We sell to home workshops and want a folding workbench with a built-in vise, for people who have no room for a fixed bench.
One person must be able to set it up, use it and put it away.

1. Volume and price: 30,000 a year, at an ex-works cost of €35 or less.
2. Load: 80 kg placed anywhere on the level top, without bending anything for good and without tipping.
3. Height: lowest working height 820 mm or less, at least 280 mm of adjustment, in steps of 60 mm or less. The user keeps both hands on the top while changing it. A knock must not release a loaded top.
4. Tilt: the top locks level and at two or more tilted angles, the steepest 70° or more, at every height. The vise must work at each angle.
5. Grip: work from thin sheet up to 140 mm thick, along at least 500 mm of edge, including work that tapers by 5°.
6. Force: a hand force of 50 N clamps with at least 1,000 N, and the grip holds when the user lets go.
7. Other work: panels wider than the vise opens are held flat on the top and must not shift under the full clamping force. Round bar and pipe are held lying and upright.
8. Marking out: lengths up to 500 mm and angles can be read off the top.
9. Storage: folds without tools into a space 300 mm deep, 700 mm wide and 1,000 mm high. Mass 16 kg or less, so that one person can carry it.
10. Surroundings: an unheated, damp garage with sawdust.

---

## What 80 kg does to a light bench

80 kg is 785 N in one place; the program's 980 N is spread over both boards. The worst place along the middle of the bench is the front edge of the top with the vise open, 225 mm ahead of the posts. Two posts share 785 × 225 = 177 Nm, or 88 Nm each. A load on a front corner puts 202 Nm on one post, and that moment must size the posts and the tilt lock. The vise adds at least 1 kN at each screw, and its parts must carry that too.

## Layout

Two side frames each have a vertical guide tube, with a front and a rear leg hinged to it at 28°. A post slides in each guide and carries a tilting beam. Two 600 mm boards lie across the beams and are both the work surface and the jaws.

The light stand that one person can carry is also the one that tips under a load on its ends: on the legs' own feet, about 640 N on a board's very end would do it (136 N own weight × 247.5 / 52.5). An outrigger, a 20 mm tube 600 mm long with a rubber foot at each end, is therefore welded across each pair of legs just above the floor, so that the boards end no further out than the feet. At worst about 800 N stands 66 mm outside a leg: 53 Nm, or about 140 MPa in the tube.

| Problem | Choice | Alternative, and why it loses |
|---|---|---|
| Stand | Hinged legs, sliding posts | Scissor legs 1,180 mm long: between 820 and 1,100 mm high, their spread falls from 848 to 427 mm, narrowest when the top is highest |
| Height lock | Hooks in windows | Clamp knobs alone: 392 N a post at friction 0.15 on two faces needs 1.3 kN of knob force, and a forgotten knob drops the top |
| Tilt lock | Pin in a hole | Friction at 54 mm radius: 88 Nm needs 1.6 kN of grip, so 5.4 kN of clamping on two faces, too much for a hand knob |
| Jaw drive | Two screws | One central screw: 1 kN on work 250 mm off centre puts 250 Nm into the guides |
| Opening | 63 mm of screw plus a latched rear board | Screws for the full 140 mm: 47 turns at 3 mm, against 21 |
| Boards | Aluminium rails, steel middle | One 140 mm hollow extrusion: aluminium where no slot needs it, against the cost aim |

## A top that a knock cannot drop

The posts are 22.2 mm square with 2 mm walls, in guides with a 23 mm bore. Each has seven windows at 53 mm pitch. A 5 mm steel hook enters a window and carries the post to an 8 mm rod held in the apex plates.

The load acts about 20 mm in front of the rod and would swing the hook out. A 3.5 mm barb therefore stands behind the post's wall, and the top must be lifted 4 mm before the hook can leave. A foot bar on the two rods then swings both hooks, so the hands stay on the top. Side knobs only take up the play.

The window is the post's weakest section, at about 600 mm³: 88 Nm gives 147 MPa, but the 202 Nm of a front corner gives 337. S235 would yield at 235, so the posts are S500MC, which yields at 500.

## Tilt held by a pin

A 2.5 mm plate on each post has holes for 0, 25, 50 and 72°, linked by an arc slot. At the lowest height with legs spread, the housings would meet the front legs at about 75°, so the last hole stops short of that. A sprung pin fills the hole and bears in the post's wall, carrying 1.6 kN, or 3.7 kN (202 Nm / 54 mm) with the load on a front corner. Its thread reaches the nut only when the pin has dropped in, so the knob cannot be tightened between holes.

## Clamping with 50 N

The crank radius is 55 mm, so 50 N gives 2,750 Nmm. On a Tr12x3 screw at friction 0.15, thread and collar take 1.31 + 1.0 Nmm per newton: 2,750 / 2.31 ≈ 1.2 kN at the screw. The jaws press about 60 mm above it, which cocks the carriers, and their drag in the beams comes off that. The lead angle is 5.2° and the friction angle 8.8°, so the screw holds by itself.

Each steel nut floats in a nylon carrier that slides in the beam. The front board turns on one carrier's stud, while the other stud runs in a slot, which lets the board skew by 8°.

The rear board latches in holes at 20 mm pitch. The screws' 63 mm covers the steps between. Four dogs slide in T-slots to hold panels, and vees in the dogs and the removable edge jaws take round stock.

## Materials and processes at 30,000 a year

| Pieces | Material | Process and what it asks |
|---|---|---|
| Legs, guides, outriggers, foot bar | S235 square tube | Saw, drill and laser cut; spacers keep bolts from crushing the legs |
| Posts | S500MC square tube, a mill order at 34 km a year | Saw, drill and laser cut; spacers keep bolts from crushing them; the stop screws' 2.8 mm pilot holes are to be tried in the harder wall |
| Apex plates, tilt plates, hooks | S235 sheet | Stamp; rounded corners, webs wider than the sheet |
| Beams | S235 sheet | Stamp and bend; one thickness |
| Panel, rails, cross bar, decks | DC01 sheet | Stamp and bend; holes clear of bends |
| Release levers | S355 sheet | Stamp and bend |
| Swing rods | C45, 8 mm | Bend at 12 mm radius, thread the end |
| Lead screws, index pins, latch pins, axles | C10C | Cold head; short upsets |
| Board rails | 6063-T6 | Extrude; open slots |
| Housings, cranks, carriers, shoes | PA6-GF30 | Injection mould; draft, ribs instead of thick blocks |
| Grips, dogs, knobs, end caps | ABS | Injection mould; even walls |
| Edge jaws; feet | Acetal; NBR | Mould |

Powder coat covers the black sheet and tube; posts, tilt plates and lead screws are zinc plated against the damp. Springs, clips and hook screws have zinc flake, as plating can make hard steel brittle. Stock tube, stamped sheet and headed pins serve the cost aim. Bolts, nuts, washers, clips, tube plugs and lead nuts are bought.

## Order of assembly

1. Weld the apex plates to the guides and an outrigger to each pair of legs, then bolt on legs, panel and rear rails.
2. Join the posts with the cross bar, lower them into the guides and drive the stop screws that keep them in.
3. Fit hooks, springs, swing rods and foot bar.
4. Fit tilt plates, knobs and beams.
5. Put the carriers into the beams from below and crank in the lead screws with their housings.
6. Build and bolt on the boards, then slide on jaws and dogs.

## Check against the brief

| Target | Verdict |
|---|---|
| €35, 30,000 a year | Not costed; stock tube, stampings and small extrusions serve it, but the posts' mill order and the outriggers add to the cost; every piece is to be costed before release |
| 80 kg anywhere | **Missed along the front edge and at front corners.** Tipping is met, as the feet reach out to the boards' ends and to 236 mm ahead of the posts, against the edge's 225. Centred between the posts, the front edge gives 147 MPa in them. Over one post it gives 294, and at a board's front corner, where one post takes 202 Nm (785 × 534 / 468 × 225), 337, both against 500. But guides and tilt lock have still to be worked out for these loads: a load in front presses the pin towards the arc slot, where only two shoulders hold it. The pin's seat meets each over 1.65 × 1.7 mm, so 3.7 kN gives about 660 MPa, and even the centred load's 1.6 kN about 285, in S235. The whole load path is to be tested |
| Height | Met: 734 to 1,052 mm, 318 mm in 53 mm steps |
| Hands free, safe from knocks | Safe from knocks by layout: the barbs hold until the top is lifted 4 mm. Hands free, once the side knobs have been slackened by hand, but not yet met: a foot can break the release until the sprung link described below is in; release force to be tested |
| Tilt at every height | **Missed in part.** The top locks at 0, 25, 50 and 72° at every height. But at 72° the cranks turn fully only at the top four; lower down the legs leave only the upper half turn free, so the cranks must lift out of mesh and reset on their screws, as clamping levers do. Their teeth and springs have still to be worked out |
| Thin sheet to 140 mm | Met with the dogs and edge jaws slid off: 0 to 163 mm. With the edge jaws on, 143 mm between jaws, and the boards stay 20 mm apart |
| 500 mm edge, 5° taper | Met: 600 mm, 8° |
| 1,000 N from 50 N, holds | Holding is met: lead angle 5.2° against a friction angle of 8.8°. The force isn't shown: 1.2 kN a screw at friction 0.15, less the carriers' drag. That drag, and the strength and creep of the nylon housings, carriers and shoes, have to be worked out, then tested |
| Panels must not shift | Not yet shown. Dogs in the outer rails' slots take panels up to 365 mm wide. Across the slots their walls take the force, but the ABS dogs have still to be worked out for it; to be tested. Along them only friction holds, an estimated 100 N a dog |
| Round stock | Met: vees in both directions |
| Lengths and angles | Met by counting marks, as there are no numerals: 560 mm rule in 5 mm steps with longer marks every 10 and 50 mm, angles every 10° |
| Folded size | Met: 281 mm deep at 72° (337 cos 72° + 104 sin 72° = 203 to the raised crank grips, 78 to the rear feet), 627 wide, and up to about 936 high with the rear board in its last hole. Knobs and foot bar need no tools; whether one person can set it up and put it away is to be tried |
| 16 kg | Not yet shown: adding up the pieces gives 14.8 kg, 0.9 of it for the outriggers and their feet, which leaves 1.2 kg for the stronger guides and tilt lock, the new cranks and the sprung link, to be added up again once these are drawn |
| Damp, sawdust | All steel is painted, plated or coated with zinc flake on the outside, but powder hardly reaches the insides of the guides and other painted tubes, which need wax or another inner coat, to be chosen and tested. Sawdust isn't answered yet: the guides with their 0.8 mm play, the lead screws and the open slots have to be run in it |

Besides the guides, the tilt lock, the cranks and the painted tubes' inner coat, one fault remains. If a foot forces the bar while the barbs are locked, the hooks' M3 cross screws shear at about 180 N (2 × 3.7 kN × 8 / 323). The barbs go on holding the top, but the release is then broken. The bar needs a sprung link that gives way first. Its spring has still to be worked out, stiff enough to swing both hooks and soft enough to give way well below 180 N.

The model that follows has none of these five changes yet. It must not be released before they are all made, as it can bend under 80 kg and its height release can break.

design.py (build123d, millimetres) builds the pieces and their assembly, and ends with product, the parts list, where each made piece names the folder of its shop programs. Its other words: bodies: what moves as one, the first standing still; joins: how the copies of a body hold; joints: a tree, each at 0 in the pose drawn; stops: copies that meet at the end of a range; loops: pins that close a linkage; couples: gears, screws, belts and cables; springs: their two ends; order: each copy with the way it comes from, and how far; show: about six seconds of the product at work; along: threaded on before the wire is fixed; carries: the load of its use; yearly: how many are made in a year; spec: the ratings, loads, sizes and flows of such a product. Part 1 of 3:

FILE: design.py
"""Folding clamping workbench: twin-crank vise top, seven heights, four tilt angles."""
from math import cos, radians, sin, sqrt, tan

from build123d import *


X, Y, Z, SIDES = Vector(1, 0, 0), Vector(0, 1, 0), Vector(0, 0, 1), (-1, 1)
DRAFT, PRESS = 0.6, 0.08  # drafts, fits
M6_HOLE, M8_HOLE = 6.6, 8.5
WELD_NUT_H, WELD_COLLAR, WELD_HOLE = 6.5, 0.9, 10.5  # weld nut to DIN 929 M8

# Stand
FRAME_X = 234
GUIDE, GUIDE_WALL, GUIDE_R = 25.4, 1.2, 1.5
GUIDE_BOTTOM, GUIDE_TOP = 85, 528
DRAIN_D, DRAIN_Z = 13, 98
KNOB_Z = 493
APEX_T = 2
APEX = [(-13, GUIDE_TOP, 3), (-54, 440, 14), (47, 440, 14), (47, GUIDE_TOP, 4)]
LEG, LEG_WALL, LEG_R = 25, GUIDE_WALL, GUIDE_R  # coated, the legs just pass between the apex plates, which their bolts draw in at 2 Nm
SPREAD, PIVOT_Y, PIVOT_Z, PIVOT_HOLE = 28, 28, 454, 6.4
SOLE, FOOT_WALL, FOOT_DEPTH, FOOT_STRETCH, FOOT_GROOVE, FOOT_GROOVE_STEP = 4, 2.5, 16, 0.8, 0.5, 7
LEG_TOP = (PIVOT_Y - GUIDE / 2) / sin(radians(SPREAD))  # the bevel runs out through the outer wall, which bears flat on the guide tube
LEG_END = (SOLE - PIVOT_Z) / cos(radians(SPREAD))
LEG_UP = Vector(0, sin(radians(SPREAD)), cos(radians(SPREAD)))
HOOK_SLOT, HOOK_SLOT_END = 8, 8  # in the rear legs' top ends
STAND_W = 2 * FRAME_X + LEG
PANEL_T, PANEL_W, PANEL_STEP, PANEL_LIP, PANEL_AT, PANEL_BOLTS = 1, 76, 32, 12, -396, 58
BAND_FOOT, BAND_TOP, BAND_H = 45, 33, 2
RAIL_T, RAIL_W, RAIL_LIP, RAIL_AT, RAIL_BOLTS = 1.2, 40, 7, (-104, -399), 20  # the lips clear the swing rods when folded
RAIL_HANG_X, RAIL_HANG_D = 205, 5
SPACER_D, SPACER_WALL, SPACER_HOLE = 9, 1.2, 9.5  # keep the bolts from crushing the tubes

# Height latch
ROD_D, ROD_Y, ROD_Z, ROD_HOLE = 8, 30, 520, 8.7
ROD_OUT, ROD_IN, ROD_BEND, ROD_DROP, ROD_THREAD, ROD_LEAN = 20, 31, 12, 345, 40, 2
BAR, BAR_WALL, BAR_R, BAR_L, BAR_DROP = 20, 1.2, 2, 430, 323
OUTRIGGER_L, END_FOOT, END_FOOT_L = 600, 32, 30  # the same tube, welded across the legs' inner faces, carries feet out to the boards' ends
OUTRIGGER_Y, OUTRIGGER_Z = -(LEG + BAR) / 2, LEG_END + FOOT_DEPTH + 1 + BAR / 2
POST, POST_WALL, POST_R, POST_BOTTOM, POST_TOP = 22.2, 2, 3, 240, 800
HEIGHT_STEP, WINDOW_W, WINDOW_H, WINDOW_R = 53, 11, 26, 3  # windows in the posts' rear walls
HOOK_T, HOOK_SEAT, HOOK_WINDOW = 5, 35, 18
HOOK_SCREW, HOOK_SCREW_HOLE, HOOK_EYE = 3, 3.2, 11  # a cross screw of class 12.9, tapped into the rod, clamps and drives the hook
BARB_H, BARB_W, BARB_PLAY = 3.5, 4, 0.9  # the barb stands behind the post's wall, so the top must be lifted before the hook can leave
WINDOW_TOPS = [ROD_Z - HOOK_SEAT + k * HEIGHT_STEP for k in range(-3, 4)]
STOP_X, STOP_Z, STOP_SLOT, STOP_HEAD = 4.5, 284, 8, 6.6  # a screw's head on each post runs in a slot in the guide's rear wall, beside where the folded legs' bolts bear
UNHOOK = BARB_H + 0.5
HIGHEST = 3 * HEIGHT_STEP + UNHOOK + 2
STOP_SLOT_TOP = STOP_Z + HIGHEST - (STOP_SLOT - STOP_HEAD) / 2
HOOK_WINDOW_Z, HOOK_FRONT, BARB_Y = ROD_Z - HOOK_SEAT - 5, GUIDE / 2 - ROD_Y, POST / 2 - POST_WALL - BARB_PLAY - ROD_Y
HOOK_NOSE = [(-15, -HOOK_SEAT, 2.5), (BARB_Y, -HOOK_SEAT, 0.8), (BARB_Y, BARB_H - HOOK_SEAT, 1), (BARB_Y - BARB_W, BARB_H - HOOK_SEAT, 1.9), (BARB_Y - BARB_W, -39, 4)]
HOOK_BACK = [(HOOK_EYE - z * tan(radians(ROD_LEAN)), z, r) for z, r in ((-12, 10), (6.5, 2.5))]
HOOK = [*HOOK_NOSE, (-8, -50, 10), (4, -41, 10), *HOOK_BACK, (24, 10, 2.5), (20, 16, 2.5), (-9, 10, 8), (-11, -9, 6), (HOOK_FRONT, -16, 3), (HOOK_FRONT, -26, 3), (-15, -29, 3)]
COIL_WIRE, COIL_R, COIL_BEND, COIL_TURNS, COIL_PRELOAD = 2, 6, 4, 3, 28  # a coil on each side of the hook drives it home and centres it
COIL_X, COIL_TOE, COIL_ARM, COIL_ARM_ANGLE = GUIDE / 2 - COIL_WIRE / 2 - 0.2, 4, 17.4, 65

# Tilt
TILT_Z, TILT_R, TILTS = 788, 54, (0, 25, 50, 72)  # at the lowest height the housings meet the spread legs at about 75
PLATE_T, PLATE_X = 2.5, FRAME_X + POST / 2
INDEX_HOLE, INDEX_SLOT, TILT_HOLE = 12, 8.5, 8.2
PLATE = [(60, 40, 5), (-102, 40, 5), (-102, 10, 10), (-32, -73, 35), (22, -73, 25), (60, 0, 40)]
PLATE_BOLTS = [(42, 28), (-90, 28)]
TAB_ROOT, TAB_L, TAB_W, TAB_Z, TAB_GAP = POST / 2 + 0.35 - PLATE_T, 14.5, 12, -29.5, 2.6  # bent inward out of its window, it meets the post when the top is level
CROSS_T, CROSS_W, CROSS_LIP, CROSS_BOLTS = 1.5, 40, 12, 19
INDEX_Z = TILT_Z - TILT_R
PIN_HEAD_D, PIN_HEAD, PIN_SEAT_D, PIN_SEAT = 15, 17, 11.8, 1.7  # the seat centres a hole of the tilt plate
PIN_PILOT_D, PIN_PILOT, PIN_NECK_D, PIN_NECK = WELD_HOLE - 0.2, 10.5, 7.1, 18  # the pilot bears in the post's wall beside the plate and the neck passes the slot
PIN_NUT = PLATE_T + POST + WELD_NUT_H
PIN_THREAD_END = PIN_NUT - WELD_COLLAR  # the thread reaches its nut only when the pilot has dropped through a hole
PIN_TAIL_D, PIN_GROOVE_D, PIN_GROOVE_W, PIN_SPRING_L = 6, 5, 0.75, 24  # a spring on the tail draws the pin in against an E-clip to DIN 6799
PIN_GROOVE = PIN_NUT + 1.6 + PIN_SPRING_L
PIN_L = PIN_GROOVE + 3
TILT_KNOB_GAP, TILT_KNOB_L, TILT_KNOB_HUB, TILT_KNOB_BORE, TILT_KNOB_WINDOW = 8, 44, 26, 21, 26
HEIGHT_KNOB_L, HEIGHT_KNOB_STUD, HEIGHT_KNOB_SUNK = 28, 40, 19

# Vise
BEAM_T, BEAM_W, BEAM_OUTER, BEAM_INNER, BEAM_FRONT, BEAM_REAR, BEAM_Z = 1.5, 50, 56, 41, -234, 180, 862
BEAM_X = PLATE_X + PLATE_T + BEAM_T - BEAM_W / 2
BEAM_CORNER, BEAM_STEP, BEAM_STEP_Y, BEAM_SLOT = 28, 3, -163, 15
SCREW_DROP, SCREW_D, SCREW_PITCH, SCREW_TURNS, JOURNAL = 40, 12, 3, 21, 10.3  # Tr12x3 left-hand to DIN 103, so that the jaws close clockwise
SCREW_NOSE, SCREW_TAIL, SCREW_THREAD, COLLAR_D, COLLAR_L = 50, 146, 134, 16, 3.5
TRAVEL = SCREW_TURNS * SCREW_PITCH
HOUSING_FACE, HOUSING_PLUG, HOUSING_BOSS, HOUSING_LOW, THRUST_T = 4, 17.5, 22, -22, 2
HOUSING_SCREW_Y, HOUSING_SCREWS = 7, [(1, 25), (1, -9), (-1, 25), (-1, 5.5)]
HOUSING_PILOT, HOUSING_HOLE, RIB = 3.3, 4.6, 2.4
TIE_D, TIE_WALL, TIE_Y, TIE_Z, TIE_END = 16, 1, 7, -12, 14
CRANK_R, CRANK_HUB, CRANK_TIP, CRANK_SCREW_Y, CRANK_PARTING, CRANK_PLAY = 55, 20, 18, -7, -27, 0.3
CRANK_SIDE = [(-13, 12), (-32, 12), (-32, -14), (-42, -44), (-42, -66), (-22, -66), (-22, -44), (-13, -14)]
CRANK_FACE = CRANK_SIDE[3][0]
GRIP = [(9, 0), (13, 10), (15.6, 23), (16.4, 36), (15.9, 48), (14.8, 58)]
GRIP_L, GRIP_MOUTH, GRIP_SLEEVE = GRIP[-1][1], 25, 34
CAP_SKIRT, CAP_FLAT = 4, 0.5
AXLE_HOLE, AXLE_SEAT, AXLE_HEAD_D, AXLE_HEAD = 8, 17, 12, 2.5
AXLE_D = AXLE_HOLE + PRESS
AXLE_L = AXLE_SEAT + GRIP_SLEEVE + 2 * CRANK_PLAY
STUD_D, SPIGOT_D, STUD_THREAD, SLIDER_L, NUT_WEB = 14, 9.5, 16, 36, 4.4
NUT_FLATS, NUT_L, NUT_PLAY, CAGE_WALL, CAGE_MOUTH = 19, 18, 0.3, 3.4, 10  # a steel nut floats in a cage, so that it cannot bind on the screw
SLEEVE_D, SLEEVE_L, SLEEVE_MOUTH, STRUT_W = 19, 50, 14.5, 14  # sleeves and struts lead the nut's thrust from the cage to the wings' tips
WING_W, WING_L, WING_T, WING_LIP, WING_PLAY, BOARD_PLAY = 41, 110, 4.4, 12, 0.25, 0.2  # long, so that the screw below them cannot cock the nut

# Boards: z = 0 under the rails, the jaw toward -y
BOARD_L, BOARD_W, BOARD_H, FRONT_Y, REAR_Y = 600, 140, 22, -155, 108
CAP_T, CAP_PEG, SHOE_H, SHOE_T, SHOE_IN, SHOE_W, SHOE_SCREWS_X = 3, 8.5, 8.5, 2.2, 195, 132, (189, 259)  # each rail is screwed down on both sides of the beam
TONGUE_T, TONGUE_W, PILOT, SCREW_HOLE, RAIL_FLOOR = 1.3, 12, 2.8, 5, 3.6  # the end cap's tongue locks in the shoe
BOARD_Z = BEAM_Z + SHOE_H
PROFILE_L, PROFILE_W, SLOT_U, PORT_Z, PORT_D, PROFILE_SCREW_U = BOARD_L - 2 * CAP_T, 34, 19, 5.6, 5, 25.2  # the screws stand well in from the shoe's edge, over which a dog tips the rail
TOP_SLOT = [(SLOT_U + u, BOARD_H - z, 0.4) for u, z in ((3.5, 0), (3.5, 2), (5.5, 2), (5.5, 11), (-5.5, 11), (-5.5, 2), (-3.5, 2), (-3.5, 0))]  # takes an M6 square nut to DIN 557
EDGE_MOUTH, EDGE_LIP, EDGE_ROOM, EDGE_DEPTH = 8, 1.8, 16, 6.3
EDGE_SLOT = [(u, (BOARD_H + s * w) / 2, 0.4) for s in (1, -1) for u, w in [(0, EDGE_MOUTH), (EDGE_LIP, EDGE_MOUTH), (EDGE_LIP, EDGE_ROOM), (EDGE_DEPTH, EDGE_ROOM)][::s]]
JAW_EDGE, OUTER_EDGE = [(0, BOARD_H, 1.2), *EDGE_SLOT, (0, 0, 1.2)], [(0, BOARD_H, 5), (0, 0, 2)]
DECK_T, DECK_W, DECK_H, DECK_LIP = 1.2, BOARD_W - 2 * PROFILE_W - 0.6, 19.2, 5
RECESS_D, RECESS_H = 18, 3.6
SKEW_SLOT, SHOE_BOSS, SHOE_STEP, SHOE_LEDGE = 5, 9, 286, 2  # the right-hand stud runs in a slot so that the board can skew
RECESS_Z = BOARD_H - RECESS_H
TICK_W, TICK_DEPTH, RULE_L, RULE_STEP, RULE_Y, DIAL_Y, DIAL_R, DIAL_STEP = 0.6, 0.2, 560, 5, 30, 12, 40, 10  # rule and protractor are coined into the front deck
LATCH_X, LATCH_Y, LATCH_PITCH, LATCH_STEPS, LATCH_HOLE = 238.5, -23, 20, range(-5, 3), 9.5
LEVER_T, LEVER_W, LEVER_X, LEVER_PIN, LEVER_PIN_L, KNUCKLE_R, KNUCKLE = 2, 22, 172, 4, 40, 2.2, 270
LEVER_BEND, LEVER_DROOP, LEVER_TAB, LEVER_TAB_W = 78, 14, 65, 56
PEG_D, PEG_DEEP, PEG_HEAD_D, PEG_HEAD = 8, 3.9, 11, 1.2  # the latch pin that drops through the beam's top
GLIDE_BORE, GLIDE_D, GLIDE_T = 8.4, 14, 0.8  # a nylon washer round the latch pin keeps the lever off the beam's coat
PEG_H, LEVER_FLOOR = PEG_DEEP + GLIDE_T, GLIDE_T - SHOE_H
LEVER_Z = LEVER_FLOOR + LEVER_T + KNUCKLE_R
SEAT_W, SEAT_T, SEAT_BORE, SEAT_Y = 14, 4.4, 9.6, BOARD_W / 2 - PROFILE_SCREW_U  # counterbored blocks for the rails' screws
NOSE_X, NOSE_HALF = LEVER_X - 8, SEAT_Y + SEAT_W / 2  # the shoes reach inward under the board to carry the inner screws and the levers' pins
SHOE_RIBS = [LATCH_X + 7 * k for k in range(-6, 3)]  # they lead the rails' tipping load to the keys
HOOD_X, HOOD_L, HOOD_T = 240, 48, 1.8  # their roof is raised where the lever lifts
SPRING_D, SPRING_WIRE, SPRING_L = 9, 0.8, 17
DOG_X, DOG_W, DOG_D, DOG_H, DOG_BOSS, DOG_VEE, DOG_NICK = (-130, 168), 44, 40, 27, 5, 10, 2.7
DOG_KNOB_D, DOG_KNOB_H, DOG_KNOB_SUNK = 22, 16, 9
JAW_W, JAW_H, JAW_T, JAW_VEE = 36, 20, 10, 6
JAW_FOOT, JAW_PLAY, PAD_D, PAD_L, PAD_PRESS = 10, 0.15, 4, 8.5, 0.3  # a rubber pad in the T-foot presses on the slot's floor
PAD_Y = EDGE_DEPTH + PAD_PRESS - PAD_L


def rounded(corners):
    """A face from corners (x, y) or (x, y, radius)."""
    with BuildSketch() as face:
        Polygon(*[c[:2] for c in corners], align=None)
        for x, y, radius in [c for c in corners if len(c) == 3]:
            fillet(face.vertices().sort_by_distance((x, y, 0))[0], radius)
    flat = face.face()
    return flat if flat.normal_at().Z > 0 else -flat


def symmetric(half):
    return rounded(half + [(-x, *rest) for x, *rest in half[::-1]])


def square_tube(size, wall, radius, z0, z1):
    with BuildPart() as tube:
        with BuildSketch(Plane.XY.offset(z0)):
            RectangleRounded(size, size, radius)
            RectangleRounded(size - 2 * wall, size - 2 * wall, radius - wall, mode=Mode.SUBTRACT)
        extrude(amount=z1 - z0)
    return tube.part


def channel(width, t, first, second):
    """Mid-line of a channel whose web has its face at z = 0."""
    half = (width - t) / 2
    return [(-half, -first), (-half, -t / 2), (half, -t / 2), (half, -second)]


def folded(line, t, x0, x1):
    """Sheet along X, bent on the mid-line with an inside radius of t."""
    with BuildPart() as sheet:
        with BuildSketch(Plane.YZ.offset(x0)):
            with BuildLine():
                FilletPolyline(*line, radius=1.5 * t)
            trace(line_width=t)
        extrude(amount=x1 - x0)
    return sheet.part


def turned(profile):
    """A solid round Z from corners (r, z)."""
    with BuildPart() as solid:
        with BuildSketch(Plane.XZ):
            add(rounded(profile))
        revolve(axis=Axis.Z)
    return solid.part


def ring(bore, outside, height):
    return turned([(bore / 2, 0), (outside / 2, 0), (outside / 2, height), (bore / 2, height)])


def drafted(sketch, z, height, angle):
    """A sketch extruded up from z, its walls leaning in by angle."""
    with BuildPart() as solid:
        with BuildSketch(Plane.XY.offset(z)):
            add(sketch)
        extrude(amount=height)
        draft([f for f in solid.faces() if abs(f.normal_at().Z) < 0.5], Plane.XY.offset(z), angle)
    return solid.part


def rod(d, start, way, length):
    return Solid.make_cylinder(d / 2, length, Plane(start, z_dir=way))


def core_pin(d, tip, way, length):
    """A drafted pin that grows from its tip."""
    return Solid.make_cone(d / 2, d / 2 + length * tan(radians(DRAFT)), length, Plane(tip, z_dir=way))


def star(d, lobes, scallop, depth, tip):
    with BuildSketch() as face:
        Circle(d / 2)
        with PolarLocations(d / 2 + scallop - depth, lobes):
            Circle(scallop, mode=Mode.SUBTRACT)
        fillet([v for v in face.vertices() if abs(Vector(v).length - d / 2) < 0.01], tip)
    return face.sketch


# ---- Stand

def make_guide_tube():
    with BuildPart() as p:
        add(square_tube(GUIDE, GUIDE_WALL, GUIDE_R, GUIDE_BOTTOM, GUIDE_TOP))
        add(rod(DRAIN_D, (0, -GUIDE, DRAIN_Z), (0, 1, 0), 2 * GUIDE), mode=Mode.SUBTRACT)
        add(rod(M8_HOLE, (-GUIDE, 0, KNOB_Z), (1, 0, 0), 2 * GUIDE), mode=Mode.SUBTRACT)
        add(rod(HOOK_WINDOW, (0, 0, HOOK_WINDOW_Z), (0, 1, 0), GUIDE), mode=Mode.SUBTRACT)
        with BuildSketch(Plane.XZ):
            SlotCenterPoint((STOP_X, (DRAIN_Z + STOP_SLOT_TOP) / 2), (STOP_X, STOP_SLOT_TOP), STOP_SLOT)
        extrude(amount=-GUIDE, mode=Mode.SUBTRACT)
    return p.part


def plate(corners, holes, t):
    with BuildPart() as p:
        with BuildSketch():
            add(rounded(corners))
            for x, y, d in holes:
                with Locations((x, y)):
                    Circle(d / 2, mode=Mode.SUBTRACT)
        extrude(amount=t)
    return p.part


APEX_HOLES = [(-PIVOT_Y, PIVOT_Z, PIVOT_HOLE), (PIVOT_Y, PIVOT_Z, PIVOT_HOLE), (ROD_Y, ROD_Z, ROD_HOLE)]
APEX_KNOB_HOLE = (0, KNOB_Z, WELD_HOLE)


def make_inner_apex_plate():
    return plate(APEX, APEX_HOLES, APEX_T)


def make_outer_apex_plate():
    return plate(APEX, [*APEX_HOLES, APEX_KNOB_HOLE], APEX_T)


def leg(bolts):
    """Origin on the pivot, z up the leg, y away from the guide tube."""
    with BuildPart() as p:
        add(square_tube(LEG, LEG_WALL, LEG_R, LEG_END - LEG, LEG_TOP + LEG))
        split(bisect_by=Plane((0, 0, LEG_END), z_dir=LEG_UP))
        split(bisect_by=Plane((0, 0, LEG_TOP), z_dir=LEG_UP.cross(X)))
        add(rod(PIVOT_HOLE, (-LEG, 0, 0), (1, 0, 0), 2 * LEG), mode=Mode.SUBTRACT)
        add([rod(d, (0, 0, z), way, LEG) for z in bolts for d, way in ((SPACER_HOLE, Y), (M6_HOLE, -Y))], mode=Mode.SUBTRACT)
    return p.part


FRONT_LEG_BOLTS = [PANEL_AT + s * PANEL_BOLTS / 2 for s in SIDES]
REAR_LEG_BOLTS = [z + s * RAIL_BOLTS / 2 for z in RAIL_AT for s in SIDES]


def make_front_leg():
    return leg(FRONT_LEG_BOLTS)


def make_rear_leg():
    with BuildPart() as p:
        add(leg(REAR_LEG_BOLTS))
        with BuildSketch(Plane.XZ):
            SlotCenterPoint((0, LEG_TOP + LEG), (0, HOOK_SLOT_END), HOOK_SLOT)
        extrude(amount=-LEG, mode=Mode.SUBTRACT)
    return p.part


def make_leg_spacer():
    return ring(SPACER_D - 2 * SPACER_WALL, SPACER_D, LEG - LEG_WALL)


def make_foot():
    floor = Plane((0, 0, 0), z_dir=LEG_UP)
    with BuildPart() as p:
        with BuildSketch(Plane.XY.offset(FOOT_DEPTH)):
            RectangleRounded(LEG + 2 * FOOT_WALL, LEG + 2 * FOOT_WALL, LEG_R + 1.5)
        extrude(amount=-3 * FOOT_DEPTH)
        split(bisect_by=floor.offset(-SOLE))
        fillet(p.faces().sort_by(Axis.Z)[0].edges(), 1.5)
        add([rod(2 * FOOT_GROOVE, (k * FOOT_GROOVE_STEP, LEG / 2 + FOOT_WALL + 0.1, FOOT_DEPTH), -Z, 3 * FOOT_DEPTH) for k in (-1, 0, 1)], mode=Mode.SUBTRACT)
        with BuildPart(mode=Mode.SUBTRACT):
            with BuildSketch(Plane.XY.offset(FOOT_DEPTH)):
                RectangleRounded(LEG - FOOT_STRETCH, LEG - FOOT_STRETCH, LEG_R - FOOT_STRETCH / 2)
            extrude(amount=-3 * FOOT_DEPTH)
            split(bisect_by=floor)
    return p.part


def make_outrigger():
    return square_tube(BAR, BAR_WALL, BAR_R, -OUTRIGGER_L / 2, OUTRIGGER_L / 2)

def make_end_foot():
    """A sleeve round the outrigger's axis, cut off level with the floor."""
    floor = Plane((0, 0, 0), z_dir=LEG_UP).offset(-PIVOT_Z - LEG_UP.dot(Vector(0, OUTRIGGER_Y, OUTRIGGER_Z)))
    with BuildPart() as p:
        with BuildSketch(Plane.YZ):
            RectangleRounded(END_FOOT, END_FOOT, BAR_R)
            RectangleRounded(BAR - FOOT_STRETCH, BAR - FOOT_STRETCH, BAR_R - FOOT_STRETCH / 2, mode=Mode.SUBTRACT)
        extrude(amount=END_FOOT_L / 2, both=True)
        split(bisect_by=floor)
    return p.part


def tabbed_channel(line, t, inner, outer, tab, bolts):
    """Flanges out to inner, and flat tabs with two bolt holes out to outer."""
    with BuildPart() as p:
        add(folded(line, t, -outer, outer))
        with BuildSketch():
            RectangleRounded(2 * outer, tab, 2)
            Rectangle(2 * inner, 3 * tab)
        extrude(amount=tab, both=True, mode=Mode.INTERSECT)
        fillet([e for e in p.edges().filter_by(GeomType.LINE) if abs(e.length - t) < 0.01 and e.center().Z < -3 * t], t)
        with GridLocations(2 * FRAME_X, bolts, 2, 2):
            Hole(M6_HOLE / 2)
    return p.part


PANEL_LINE = channel(PANEL_W, PANEL_T, PANEL_STEP, PANEL_LIP)
PANEL_LINE[0] = (PANEL_LINE[1][0] - PANEL_STEP * sin(radians(SPREAD)), PANEL_LINE[1][1] - PANEL_STEP * cos(radians(SPREAD)))
PANEL_LINE[2:2] = [(y / 2, z - PANEL_T / 2) for y, z in ((-BAND_FOOT, 0), (-BAND_TOP, BAND_H), (BAND_TOP, BAND_H), (BAND_FOOT, 0))]
PANEL_SIZES = (PANEL_LINE, PANEL_T, FRAME_X - LEG / 2 - 1, STAND_W / 2, PANEL_W - 6 * PANEL_T, PANEL_BOLTS)
CROSS_SIZES = (channel(CROSS_W, CROSS_T, CROSS_LIP, CROSS_LIP), CROSS_T, FRAME_X - POST / 2 - 1, PLATE_X - 1, CROSS_W - 6 * CROSS_T, CROSS_BOLTS)
RAIL_SIZES = (channel(RAIL_W, RAIL_T, RAIL_LIP, RAIL_LIP), RAIL_T, FRAME_X - LEG / 2 - 1, STAND_W / 2, RAIL_W - 6 * RAIL_T, RAIL_BOLTS)


def make_front_panel():
    return tabbed_channel(*PANEL_SIZES)


def make_rear_rail():
    with BuildPart() as p:
        add(tabbed_channel(*RAIL_SIZES))
        with GridLocations(2 * RAIL_HANG_X, 0, 2, 1):
            Hole(RAIL_HANG_D / 2)
    return p.part


def make_swing_rod():
    with BuildPart() as p:
        with BuildLine() as path:
            FilletPolyline((ROD_OUT, 0, 0), (-ROD_IN, 0, 0), (-ROD_IN, 0, -ROD_DROP), radius=ROD_BEND)
        with BuildSketch(Plane.YZ.offset(ROD_OUT)):
            Circle(ROD_D / 2)
        sweep(path=path.line)
        add(rod(HOOK_SCREW, (0, -ROD_D, 0), (0, 1, 0), 2 * ROD_D), mode=Mode.SUBTRACT)
    return p.part


HOOK_BORE = ROD_D + 0.3

HOOK_SCREW_WAY = Vector(cos(radians(ROD_LEAN)), sin(radians(ROD_LEAN)), 0)


def make_height_hook():
    with BuildPart() as p:
        add(plate(HOOK, [(0, 0, HOOK_BORE)], HOOK_T))
        add(rod(HOOK_SCREW_HOLE, Vector(0, 0, HOOK_T / 2) - 15 * HOOK_SCREW_WAY, HOOK_SCREW_WAY, 28), mode=Mode.SUBTRACT)
    return p.part


COIL_ANGLE = 360 * COIL_TURNS + 90 + COIL_ARM_ANGLE
COIL_PITCH = (COIL_X - COIL_BEND) * 360 / COIL_ANGLE
COIL_RISE, COIL_REACH = GUIDE_TOP - ROD_Z + COIL_WIRE / 2, COIL_R + 2 * COIL_BEND + COIL_TOE
COIL_TIP = Vector(COIL_X + COIL_BEND + COIL_TOE, -COIL_REACH, COIL_RISE)
COIL_WAY = Vector(0, cos(radians(COIL_ARM_ANGLE)), sin(radians(COIL_ARM_ANGLE)))
COIL_EXIT = COIL_WAY.cross(X) * COIL_R
COIL_BRIDGE = COIL_EXIT + COIL_WAY * (COIL_ARM + COIL_BEND)


def make_hook_spring():
    """A double torsion spring round X: its toes lie on the apex plates and its bridge on the hook's tail."""
    with BuildPart() as p:
        with BuildSketch(Plane.YZ.offset((COIL_X + COIL_BEND) / 2)):
            Circle(COIL_R + COIL_WIRE / 2 + 0.05)
            Circle(COIL_R - COIL_WIRE / 2 - 0.05, mode=Mode.SUBTRACT)
        extrude(amount=(COIL_X - COIL_BEND + COIL_WIRE) / 2 + 0.05, both=True)
        with BuildLine() as toe:
            FilletPolyline((COIL_X, -COIL_R, 0), (COIL_X, -COIL_R, COIL_RISE), (COIL_X, -COIL_REACH, COIL_RISE), COIL_TIP, radius=COIL_BEND)
        with BuildLine() as arm:
            line = Line(COIL_EXIT + X * COIL_BEND, COIL_EXIT + X * COIL_BEND + COIL_WAY * COIL_ARM)
            TangentArc(line @ 1, COIL_BRIDGE, tangent=COIL_WAY)
        for path in (toe.wire(), arm.wire()):
            with BuildSketch(Plane(path @ 0, z_dir=path % 0)):
                Circle(COIL_WIRE / 2)
            sweep(path=path)
        mirror(about=Plane.YZ)
    return p.part


def make_foot_bar():
    with BuildPart() as p:
        add(square_tube(BAR, BAR_WALL, BAR_R, -BAR_L / 2, BAR_L / 2))
        add([rod(M8_HOLE, (-BAR, 0, s * (FRAME_X - ROD_IN)), (1, 0, 0), 2 * BAR) for s in SIDES], mode=Mode.SUBTRACT)
    return p.part


def height_knob_dome(top):
    return turned([(0, 0), (30, 0), (30, top - 7, 8), (20, top, 20), (0, top)])


def height_knob_rooms():
    """The hollow behind the lobes and the ring round the stud."""
    with BuildPart() as rooms:
        add(drafted(star(49, 6, 27, 4.5, 1.5), HEIGHT_KNOB_L - 16, 14, 2))
        add(height_knob_dome(HEIGHT_KNOB_L - 3.2), mode=Mode.INTERSECT)
        with Locations((0, 0, HEIGHT_KNOB_L - 8)):
            Cone(12, 12.2, 16, mode=Mode.SUBTRACT)
        with BuildSketch():
            Circle(9.5)
            Circle(7, mode=Mode.SUBTRACT)
        extrude(amount=HEIGHT_KNOB_SUNK - 3, taper=1)
    return rooms.part


def make_height_knob():
    with BuildPart() as p:
        add(drafted(star(55, 6, 24, 4.5, 4), HEIGHT_KNOB_L - 16, 16, 2))
        add(height_knob_dome(HEIGHT_KNOB_L), mode=Mode.INTERSECT)
        Cone(11.7, 12, HEIGHT_KNOB_L - 16, align=(Align.CENTER, Align.CENTER, Align.MIN))
        add(height_knob_rooms(), mode=Mode.SUBTRACT)
        with Locations((0, 0, HEIGHT_KNOB_SUNK)):
            add(hex_bolt(8, HEIGHT_KNOB_STUD), mode=Mode.SUBTRACT)
    return p.part


# ---- Lift and tilt

CROSS_BOLTS_Z = [INDEX_Z + s * CROSS_BOLTS / 2 for s in SIDES]
POST_HOLES = [(TILT_Z, M8_HOLE), (INDEX_Z, WELD_HOLE)]


def make_post():
    with BuildPart() as p:
        add(square_tube(POST, POST_WALL, POST_R, POST_BOTTOM, POST_TOP))
        add([rod(d, (-POST, 0, z), (1, 0, 0), 2 * POST) for z, d in POST_HOLES], mode=Mode.SUBTRACT)
        add([rod(d, (0, 0, z), way, POST) for z in CROSS_BOLTS_Z for d, way in ((SPACER_HOLE, -Y), (M6_HOLE, Y))], mode=Mode.SUBTRACT)
        add(rod(PILOT, (STOP_X, 0, STOP_Z), Y, POST), mode=Mode.SUBTRACT)
        with BuildSketch(Plane.XZ):
            with Locations(*[(0, z) for z in WINDOW_TOPS]):
                RectangleRounded(WINDOW_W, WINDOW_H, WINDOW_R, align=(Align.CENTER, Align.MAX))
        extrude(amount=-POST, mode=Mode.SUBTRACT)
    return p.part


def make_post_spacer():
    return ring(SPACER_D - 2 * SPACER_WALL, SPACER_D, POST - POST_WALL)


def make_cross_bar():
    return tabbed_channel(*CROSS_SIZES)


PLATE_HOLES = [(0, 0, TILT_HOLE), *[(y, z, M6_HOLE) for y, z in PLATE_BOLTS]]
TAB_BEND = radians(90) * 1.38 * PLATE_T
TAB_CUT = [(x, TAB_Z + s * y) for s in SIDES for x, y in [
    (TAB_ROOT + TAB_L, TAB_W / 2), (TAB_ROOT - 1.5, TAB_W / 2), (TAB_ROOT - 1.5, TAB_W / 2 + TAB_GAP), (TAB_ROOT + TAB_L + TAB_GAP, TAB_W / 2 + TAB_GAP)][::-s]]


def index_slot():
    """The arc slot with a larger hole at each tilt angle."""
    with BuildSketch() as slot:
        SlotArc(Edge.make_circle(TILT_R, start_angle=270 - TILTS[-1], end_angle=270), INDEX_SLOT)
        with Locations(*[(-TILT_R * sin(radians(a)), -TILT_R * cos(radians(a))) for a in TILTS]):
            Circle(INDEX_HOLE / 2)
    return slot.sketch


def make_right_tilt_plate():
    """z = 0 is the face on the post."""
    mid = PLATE_T / 2
    with BuildPart() as p:
        add(plate(PLATE, PLATE_HOLES, PLATE_T))
        with BuildSketch():
            add([index_slot(), rounded(TAB_CUT)])
            with Locations((TAB_ROOT + TAB_L / 2, TAB_Z)):
                Rectangle(TAB_L, TAB_W)
        extrude(amount=PLATE_T, mode=Mode.SUBTRACT)
        with BuildSketch(Plane.XZ.offset(-TAB_Z)):
            with BuildLine():
                bend = JernArc((TAB_ROOT, mid), (1, 0), PLATE_T + mid, -90)
                PolarLine(bend @ 1, TAB_L - TAB_BEND, -90)
            trace(line_width=PLATE_T)
        extrude(amount=TAB_W / 2, both=True)
    return p.part


def make_left_tilt_plate():
    return mirror(make_right_tilt_plate(), Plane.XY.offset(PLATE_T / 2))


def index_pin_profile(thread_d):
    """z = 0 is the head's face on the tilt plate. Cones lead the pilot and the seat in."""
    steps = [(PIN_HEAD_D, -PIN_HEAD, 0), (PIN_SEAT_D, 0, PIN_SEAT), (PIN_PILOT_D, PIN_SEAT + 0.75, PIN_PILOT), (PIN_NECK_D, PIN_PILOT + 1.6, PIN_NECK),
             (thread_d, PIN_NECK, PIN_THREAD_END), (PIN_TAIL_D, PIN_THREAD_END, PIN_L)]
    return list(dict.fromkeys([(0, PIN_HEAD), *[(d / 2, -z) for d, *ends in steps for z in ends], (0, -PIN_L)]))


def make_index_pin():
    with BuildPart() as p:
        add(turned(index_pin_profile(8)))
        add(Pos(0, 0, -PIN_GROOVE - PIN_GROOVE_W) * ring(PIN_GROOVE_D, 2 * PIN_TAIL_D, PIN_GROOVE_W), mode=Mode.SUBTRACT)
    return p.part


def tilt_knob_bore():
    floor = PIN_HEAD - TILT_KNOB_GAP + 2.5
    return turned([(0, TILT_KNOB_L), (TILT_KNOB_BORE / 2, TILT_KNOB_L), (TILT_KNOB_BORE / 2 - 0.6, floor), (0, floor)])


def tilt_knob_room():
    with BuildPart() as room:
        add(drafted(star(44, 6, 15.5, 5, 1), TILT_KNOB_L - 11, 8, 1))
        add(turned([(0, TILT_KNOB_L - 11), (TILT_KNOB_HUB / 2, TILT_KNOB_L - 11), (TILT_KNOB_HUB / 2 + 0.2, TILT_KNOB_L), (0, TILT_KNOB_L)]), mode=Mode.SUBTRACT)
    return room.part


def tilt_knob_window():
    with BuildPart() as window:
        with BuildSketch(Plane.YZ.offset(9)):
            with Locations((0, TILT_KNOB_WINDOW)):
                Rectangle(3.6, 3.6)
        extrude(amount=40, taper=-2)
    return window.part


def make_tilt_knob():
    with BuildPart() as p:
        add(drafted(star(50, 6, 13, 5.5, 2.5), TILT_KNOB_L - 11, 11, 1.5))
        fillet(p.edges().group_by(Axis.Z)[-1], 1.2)
        add(tilt_knob_room(), mode=Mode.SUBTRACT)
        add(turned([(0, 0), (TILT_KNOB_HUB / 2 - 0.7, 0, 2), (TILT_KNOB_HUB / 2, TILT_KNOB_L - 11), (0, TILT_KNOB_L - 11)]))
        add([tilt_knob_bore(), tilt_knob_window()], mode=Mode.SUBTRACT)
        add(rod(PIN_HEAD_D, (0, 0, 0), Z, PIN_HEAD - TILT_KNOB_GAP), mode=Mode.SUBTRACT)
    return p.part


# ---- Vise

BEAM_LINE = channel(BEAM_W, BEAM_T, BEAM_OUTER, BEAM_INNER)
BEAM_OUTER_EDGE = [(BEAM_FRONT, -BEAM_OUTER, 2), (BEAM_REAR, -BEAM_OUTER, BEAM_CORNER)]
BEAM_INNER_EDGE = [(BEAM_REAR, BEAM_STEP - BEAM_INNER, BEAM_CORNER), (BEAM_STEP_Y + BEAM_STEP, BEAM_STEP - BEAM_INNER, 2), (BEAM_STEP_Y, -BEAM_INNER, 2), (BEAM_FRONT, -BEAM_INNER, 2)]
BEAM_WALL_HOLES = [(side, BEAM_FRONT + HOUSING_SCREW_Y, z - SCREW_DROP, HOUSING_HOLE) for side, z in HOUSING_SCREWS] + [(1, y, TILT_Z + z - BEAM_Z, M6_HOLE) for y, z in PLATE_BOLTS]
BEAM_SLOTS = [(a + (BEAM_SLOT - STUD_D) / 2, b - (BEAM_SLOT - STUD_D) / 2) for a, b in ((FRONT_Y, FRONT_Y + TRAVEL), (REAR_Y + LATCH_STEPS[0] * LATCH_PITCH, REAR_Y + LATCH_STEPS[-1] * LATCH_PITCH))]
LATCH_HOLES = [(REAR_Y + LATCH_Y + k * LATCH_PITCH, BEAM_X - LATCH_X) for k in LATCH_STEPS]


def make_right_beam():
    """X runs to the rear; the outer wall is toward -Y."""
    with BuildPart() as p:
        add(folded(BEAM_LINE, BEAM_T, BEAM_FRONT, BEAM_REAR))
        with BuildPart(mode=Mode.INTERSECT):
            with BuildSketch(Plane.XZ):
                add(rounded([*BEAM_OUTER_EDGE, (BEAM_REAR, 1), (BEAM_FRONT, 1)]))
            extrude(amount=BEAM_W)
            with BuildSketch(Plane.XZ):
                add(rounded([*BEAM_INNER_EDGE, (BEAM_FRONT, 1), (BEAM_REAR, 1)]))
            extrude(amount=-BEAM_W)
        add([rod(d, (x, 0, z), (0, -side, 0), BEAM_W) for side, x, z, d in BEAM_WALL_HOLES], mode=Mode.SUBTRACT)
        with BuildSketch():
            for a, b in BEAM_SLOTS:
                SlotCenterPoint(((a + b) / 2, 0), (b, 0), BEAM_SLOT)
            with Locations(*LATCH_HOLES):
                Circle(LATCH_HOLE / 2)
        extrude(amount=-BEAM_T, mode=Mode.SUBTRACT)
    return p.part


def make_left_beam():
    return mirror(make_right_beam(), Plane.XZ)


HOUSING_HALF = BEAM_W / 2 - BEAM_T - 0.1


def housing_side_cores(side):
    """Pilot and coring holes in the screw bosses of one side, and the tie rod's socket on the inner one."""
    cores = [core_pin(d, (side * (HOUSING_HALF - deep), y, z), side * X, 24) for s, z in HOUSING_SCREWS if s == side for d, y, deep in ((HOUSING_PILOT, HOUSING_SCREW_Y, 12.5), (3.2, 1.8, 10))]
    return cores + [core_pin(TIE_D + 0.15, (-TIE_END, TIE_Y, TIE_Z), -X, 20)] * (side < 0)


def housing_bore():
    half = (HOUSING_FACE + HOUSING_BOSS) / 2
    return [core_pin(JOURNAL + 0.25, (0, half - HOUSING_FACE, 0), s * Y, half) for s in SIDES]


def make_right_housing():
    """Origin on the lead screw's axis at the beam's end."""
    def arch(half, low, high, radius):
        return rounded([(-half, low, 3), (half, low, 3), (half, high, radius), (-half, high, radius)])
    top = SCREW_DROP - BEAM_T - 0.2
    with BuildPart() as p:
        with BuildSketch(Plane.XZ):
            add(arch(BEAM_W / 2 + 1, HOUSING_LOW - 1, SCREW_DROP - 2, 17))
        extrude(amount=HOUSING_FACE, taper=5)
        fillet(p.edges().group_by(Axis.Y)[0], 2)
        with BuildSketch(Plane.XZ):
            add(arch(HOUSING_HALF, HOUSING_LOW, top, 13))
        extrude(amount=-HOUSING_PLUG, taper=DRAFT)
        with BuildSketch(Plane.XZ):
            add(rounded([(-BEAM_W / 2 - 0.5, HOUSING_LOW - 0.3, 3), (-TIE_END, HOUSING_LOW - 0.3), (-TIE_END, TIE_Z + 10.2), (-BEAM_W / 2 - 0.5, TIE_Z + 10.2, 1)]))
        extrude(amount=-HOUSING_PLUG + 0.5, taper=DRAFT)
        add(housing_pocket(), mode=Mode.SUBTRACT)
        with BuildSketch(Plane.XZ.offset(1.5)):
            Circle(9.3)
        extrude(amount=-HOUSING_BOSS - 1.5, taper=DRAFT)
        add(housing_bore() + housing_side_cores(-1) + housing_side_cores(1), mode=Mode.SUBTRACT)
    return p.part


def housing_pocket():
    inner, top = HOUSING_HALF - 3, SCREW_DROP - BEAM_T - 3
    with BuildPart() as pocket:
        with BuildSketch(Plane.XZ.offset(-HOUSING_PLUG)):
            add(rounded([(-TIE_END + 2.5, HOUSING_LOW + 3), (inner, HOUSING_LOW + 3), (inner, top, 10), (-inner, top, 10), (-inner, TIE_Z + 10.2), (-TIE_END + 2.5, TIE_Z + 10.2)]))
        extrude(amount=HOUSING_PLUG + 1.5, taper=DRAFT)
        for side, z in HOUSING_SCREWS:
            with BuildSketch(Plane.XZ.offset(1.5)):
                with Locations((side * (HOUSING_HALF - 6), z)):
                    Rectangle(12, 8.4)
            extrude(amount=-HOUSING_SCREW_Y - 5.5, taper=DRAFT, mode=Mode.SUBTRACT)
        # Ribs that lead the screw's thrust from the boss into the walls
        with BuildSketch(Plane.XZ.offset(1.5)):
            Rectangle(RIB, 2 * SCREW_DROP)
            Rectangle(BEAM_W / 2, RIB, align=(Align.MIN, Align.CENTER))
        extrude(amount=-HOUSING_PLUG, taper=DRAFT, mode=Mode.SUBTRACT)
    return pocket.part


def make_left_housing():
    return mirror(make_right_housing(), Plane.YZ)


TIE_L = 2 * (BEAM_X - TIE_END) - 0.6


def make_tie_rod():
    with BuildPart() as p:
        Cylinder(TIE_D / 2, TIE_L)
        Hole(TIE_D / 2 - TIE_WALL)
    return p.part


CRANK_Y = -THRUST_T - HOUSING_BOSS - HOUSING_FACE - CRANK_PLAY


def lead_screw_profile(thread_d):
    """z = 0 is the collar's thrust face; the thread points to +z."""
    steps = [(JOURNAL, -SCREW_NOSE, 0), (COLLAR_D, 0, COLLAR_L), (JOURNAL, COLLAR_L, SCREW_TAIL - SCREW_THREAD), (thread_d, SCREW_TAIL - SCREW_THREAD, SCREW_TAIL)]
    return list(dict.fromkeys([(0, -SCREW_NOSE), *[(d / 2, z) for d, *ends in steps for z in ends], (0, SCREW_TAIL)]))


def make_lead_screw():
    with BuildPart() as p:
        add(turned(lead_screw_profile(SCREW_D)))
        add(rod(4, (-SCREW_D, 0, CRANK_Y + CRANK_SCREW_Y), (1, 0, 0), 2 * SCREW_D), mode=Mode.SUBTRACT)
    return p.part

DECK_STUD, SHOE_STUD, WING_Z = SHOE_H + RECESS_Z - DECK_T, SHOE_H + SHOE_BOSS + BOARD_PLAY, -BEAM_T - WING_PLAY


def stud_core():
    return core_pin(4.3, (0, 0, WING_Z - WING_T / 2), Z, 33)


CAGE_L, CAGE_H, CAGE_FLOOR = NUT_L + NUT_PLAY + 2 * NUT_WEB, NUT_FLATS + NUT_PLAY + 2 * CAGE_WALL, NUT_FLATS / sqrt(3) + NUT_PLAY


def cage_pocket(inward):
    """Open away from the bench's middle; the nut's flats lie on its roof and floor."""
    with BuildPart() as pocket:
        with BuildSketch(Plane((inward * CAGE_FLOOR, 0, -SCREW_DROP), Y, -inward * X)):
            Rectangle(NUT_L + NUT_PLAY, NUT_FLATS + NUT_PLAY)
        extrude(amount=CAGE_FLOOR + CAGE_MOUTH + 1, taper=-DRAFT)
    return pocket.part


def cage_bore(side):
    """It flares, so that the carrier can tip under load and stay off the thread."""
    return Solid.make_cone((SCREW_D + 1) / 2, SLEEVE_MOUTH / 2, (SLEEVE_L - NUT_L) / 2 + 1, Plane((0, side * NUT_L / 2, -SCREW_DROP), z_dir=side * Y))


def runner(top, inward=0, spigot=0):
    """Wings under the beam's lips and a tapped stud through its slot; z = 0 on the beam's top. With inward, it carries a nut's cage."""
    end, under = WING_L / 2, WING_Z - WING_T
    wing = [(end, WING_Z, 1.5), (end, WING_Z - WING_LIP, 1), (end - 3.5, WING_Z - WING_LIP, 1), (end - 3.5, under, 1.5)] if inward else [(SLIDER_L / 2, WING_Z, 1), (SLIDER_L / 2, under, 1)]
    tip, high, foot, low = end - 1.5, WING_Z - WING_LIP + 1, SLEEVE_L / 2 - 6, 5 - SCREW_DROP
    strut = [(tip, high + 4), (tip, high), (foot, low), (foot - 6, low)]
    web = [(tip, under + 1), (tip, high + 2), (foot - 3, low)]
    with BuildPart() as p:
        with BuildSketch(Plane.YZ):
            add(symmetric(wing))
        extrude(amount=WING_W / 2, both=True, taper=DRAFT)
        if inward:
            with BuildSketch(Plane.YZ):
                add(symmetric(web))
            extrude(amount=NUT_WEB / 2, both=True)
            with BuildSketch(Plane.YZ):
                add(rounded(strut))
                mirror(about=Plane.YZ)
            extrude(amount=STRUT_W / 2, both=True, taper=DRAFT)
            add(rod(SLEEVE_D, (0, -SLEEVE_L / 2, -SCREW_DROP), Y, SLEEVE_L))
            for reach in (inward * (CAGE_FLOOR + CAGE_WALL), -inward * CAGE_MOUTH):
                with BuildSketch(Plane.YZ):
                    with Locations((0, -SCREW_DROP)):
                        RectangleRounded(CAGE_L, CAGE_H, 2)
                extrude(amount=reach, taper=DRAFT)
            add([cage_pocket(inward), *map(cage_bore, SIDES)], mode=Mode.SUBTRACT)
        add(rod(STUD_D, (0, 0, WING_Z - 1), (0, 0, 1), top - spigot - WING_Z + 1))
        add(rod(SPIGOT_D, (0, 0, 0), (0, 0, 1), top))
        add([stud_core(), rod(5, (0, 0, top), -Z, STUD_THREAD + 2), rod(6, (0, 0, top), -Z, STUD_THREAD)], mode=Mode.SUBTRACT)
    return p.part


PIVOT_STUD = DECK_STUD + DECK_T + BOARD_PLAY


def make_pivot_nut():
    return runner(PIVOT_STUD, 1, spigot=DECK_T + 2 * BOARD_PLAY)


def make_slot_nut():
    return runner(SHOE_STUD, -1)


def make_rear_slider():
    return runner(DECK_STUD)

def crank_side(shift=0):
    with BuildPart() as side:
        with BuildSketch(Plane.YZ):
            add(rounded([(y + shift, z) for y, z in CRANK_SIDE]))
        extrude(amount=CRANK_HUB, both=True)
    return side.part


def crank_pocket():
    with BuildPart() as pocket:
        with BuildSketch(Plane.XZ.offset(10)):
            add(rounded([(-7.4, -7), (-6.7, 4.5 - CRANK_R), (6.7, 4.5 - CRANK_R), (7.4, -7)]))
        extrude(amount=32, taper=DRAFT)
        add(crank_side(3), mode=Mode.INTERSECT)
        add([core_pin(d, (0, -10, z), -Y, 32) for d, z in ((CRANK_HUB - 0.6, 0), (CRANK_TIP - 4, -CRANK_R))], mode=Mode.SUBTRACT)
    return pocket.part


# A bore: its mouth, its way in, its diameter and depth
CRANK_BORES = [(Vector(0, 0, 0), -Y, JOURNAL + 0.1, SCREW_NOSE + CRANK_Y + 1.5), (Vector(0, CRANK_FACE, -CRANK_R), Y, AXLE_HOLE, CRANK_SIDE[5][0] - CRANK_FACE)]


def crank_pins():
    """The cores that the two bores are drilled from."""
    return [core_pin(d - 1, at + way * deep, -way, deep) for (at, way, d, depth), deep in zip(CRANK_BORES, (-CRANK_SIDE[1][0] - 3, CRANK_BORES[1][3]))]


def crank_side_cores(side):
    return [rod(4.2, (0, CRANK_SCREW_Y, 0), (side, 0, 0), CRANK_HUB)] + [rod(8.4, (-8, CRANK_SCREW_Y, 0), (-1, 0, 0), 12)] * (side < 0)


def crank_moulding():
    """Origin on the axis at the hub's face; the arm hangs down."""
    parting = Plane.XZ.offset(-CRANK_PARTING)
    with BuildPart() as p:
        with BuildSketch(parting):
            Circle(CRANK_HUB / 2)
            with Locations((0, -CRANK_R)):
                Circle(CRANK_TIP / 2)
            add(rounded([(-CRANK_HUB / 2, 0), (-CRANK_TIP / 2, -CRANK_R), (CRANK_TIP / 2, -CRANK_R), (CRANK_HUB / 2, 0)]))
        extrude(amount=16, both=True, taper=1)
        add(crank_side(), mode=Mode.INTERSECT)
        with BuildSketch(Plane.XZ.offset(14)):
            Circle(CRANK_HUB / 2 - 0.3)
        extrude(amount=-14, taper=1)
        add(crank_pocket(), mode=Mode.SUBTRACT)
        add(crank_pins() + crank_side_cores(-1) + crank_side_cores(1), mode=Mode.SUBTRACT)
    return p.part


def make_crank_arm():
    with BuildPart() as p:
        add(crank_moulding())
        add([rod(d, at, way, depth) for at, way, d, depth in CRANK_BORES], mode=Mode.SUBTRACT)
    return p.part


def grip_room():
    """The mouth has a shoulder for the cap."""
    mouth, seat = GRIP_MOUTH / 2, GRIP_L - CAP_SKIRT
    return turned([(0, GRIP_SLEEVE), (6, GRIP_SLEEVE), (6.3, 3.5), (7.6, 3.5), (9.8, 10), (mouth - 1.3, 21), (mouth - 0.9, seat), (mouth - 0.05, seat), (mouth, GRIP_L), (0, GRIP_L)])


def grip_bore():
    return [core_pin(AXLE_D + 0.2, (0, 0, GRIP_SLEEVE / 2), s * Z, GRIP_SLEEVE / 2) for s in SIDES]


def make_grip():
    with BuildPart() as p:
        with BuildSketch(Plane.XZ):
            with BuildLine():
                Spline(*GRIP)
                Polyline(GRIP[-1], (0, GRIP_L), (0, 0), GRIP[0])
            make_face()
        revolve(axis=Axis.Z)
        fillet(p.edges().group_by(Axis.Z)[-1], 1.2)
        with BuildPart(mode=Mode.SUBTRACT):
            for s in SIDES:
                with BuildSketch(Plane.XZ):
                    with Locations((s * 22.6, 33)):
                        Ellipse(8.6, 27)
                        Rectangle(10, 60, align=(Align.MIN if s > 0 else Align.MAX, Align.CENTER), mode=Mode.SUBTRACT)
                revolve(axis=Axis((s * 22.6, 0, 0), (0, 0, 1)))
        add([grip_room(), *grip_bore()], mode=Mode.SUBTRACT)
    return p.part


def make_grip_cap():
    r = GRIP_MOUTH / 2 - 0.15
    with BuildPart() as p:
        add(turned([(0, 1), (r - 3, 0.7), (r, 0.2), (r + 0.05, -CAP_SKIRT / 2), (r, -CAP_SKIRT), (r - 1.6, -CAP_SKIRT), (r - 1.7, -1.2), (0, -1)]))
        # A flat keeps the gate's scar off the grip
        with BuildSketch(Plane.XZ):
            add(rounded([(r - CAP_FLAT - 0.05, -CAP_SKIRT), (r + 1, -CAP_SKIRT), (r + 1, 1), (r - CAP_FLAT - 0.05, 1), (r - CAP_FLAT, -CAP_SKIRT / 2)]))
        extrude(amount=r, both=True, mode=Mode.SUBTRACT)
    return p.part


AXLE = [(0, 0), (AXLE_D / 2 - 0.5, 0), (AXLE_D / 2, 1), (AXLE_D / 2, AXLE_L), (AXLE_HEAD_D / 2, AXLE_L), (AXLE_HEAD_D / 2, AXLE_L + AXLE_HEAD), (0, AXLE_L + AXLE_HEAD)]


def make_grip_axle():
    return turned(AXLE)


# ---- Boards

def rail_section(edge):
    """Outline and voids of a rail, measured inward from the board's edge."""
    w, h = PROFILE_W, BOARD_H
    near = 7.9 if edge is JAW_EDGE else 1.6
    groove = [(w, 0, 0.5), (w, 2.5, 0.4), (w - 5, 2.5, 0.4), (w - 5, 4.3, 0.4), (w, 4.3, 0.8), (w, h, 0.8)]
    # Groove for the deck, chambers and peg port
    outer = [(near, RAIL_FLOOR, 1), (15, RAIL_FLOOR, 0.5), (15, 9.4, 0.5), (11.9, 9.4, 1), (11.9, h - 1.6, 0.5), (near, h - 1.6, 0.5 if edge is JAW_EDGE else 3.4)]
    inner = [(23, RAIL_FLOOR, 0.5), (w - 6.6, RAIL_FLOOR, 0.5), (w - 6.6, 5.9, 1), (w - 1.6, 5.9, 0.5), (w - 1.6, h - 1.6, 0.5), (26.1, h - 1.6, 0.5), (26.1, 9.4, 1), (23, 9.4, 0.5)]
    with BuildSketch() as section:
        add(rounded([*groove, *TOP_SLOT, *edge]))
        add([rounded(outer), rounded(inner)], mode=Mode.SUBTRACT)
        with Locations((SLOT_U, PORT_Z)):
            Circle(PORT_D / 2, mode=Mode.SUBTRACT)
    return section.sketch


RAIL_PILOTS = [(s * x, PROFILE_SCREW_U, 0) for s in SIDES for x in SHOE_SCREWS_X]


def board_rail(edge):
    with BuildPart() as p:
        with BuildSketch(Plane.YZ):
            add(rail_section(edge))
        extrude(amount=PROFILE_L / 2, both=True)
        add([rod(HOUSING_PILOT, at, Z, RAIL_FLOOR + 1) for at in RAIL_PILOTS], mode=Mode.SUBTRACT)
    return p.part


def make_jaw_rail():
    return board_rail(JAW_EDGE)


def make_outer_rail():
    return board_rail(OUTER_EDGE)


DECK_WALLS = channel(DECK_W, DECK_T, DECK_H - DECK_T / 2, DECK_H - DECK_T / 2)
DECK_LINE = [(-DECK_W / 2 - DECK_LIP, DECK_WALLS[0][1]), *DECK_WALLS, (DECK_W / 2 + DECK_LIP, DECK_WALLS[0][1])]
DECK_L = PROFILE_L - 0.4
# A tick: x and y of its middle, its length, and its angle from X
TICKS = [(x, RULE_Y - n / 2, n, 90) for x in range(-RULE_L // 2, RULE_L // 2 + 1, RULE_STEP) for n in [9 if x % 50 == 0 else 6 if x % 10 == 0 else 3.5]]
TICKS += [((DIAL_R - n / 2) * cos(radians(a)), DIAL_Y - (DIAL_R - n / 2) * sin(radians(a)), n, -a) for a in range(0, 181, DIAL_STEP) for n in [14 if a % 30 == 0 else 7]]
FRONT_RECESSES, REAR_RECESSES = [(BEAM_X, SPIGOT_D + 0.3)], [(s * BEAM_X, M6_HOLE) for s in SIDES]


def deck(recesses):
    """A hat section whose lips lie in the rails' grooves."""
    with BuildPart() as p:
        add(folded(DECK_LINE, DECK_T, -DECK_L / 2, DECK_L / 2))
        for x, hole in recesses:
            for z, mode in ((-DECK_T, Mode.ADD), (0, Mode.SUBTRACT)):
                with Locations((x, 0, z - RECESS_H / 2)):
                    Cone(RECESS_D / 2, RECESS_D / 2 + RECESS_H, RECESS_H, mode=mode)
            with Locations((x, 0)):
                Hole(hole / 2)
    return p.part
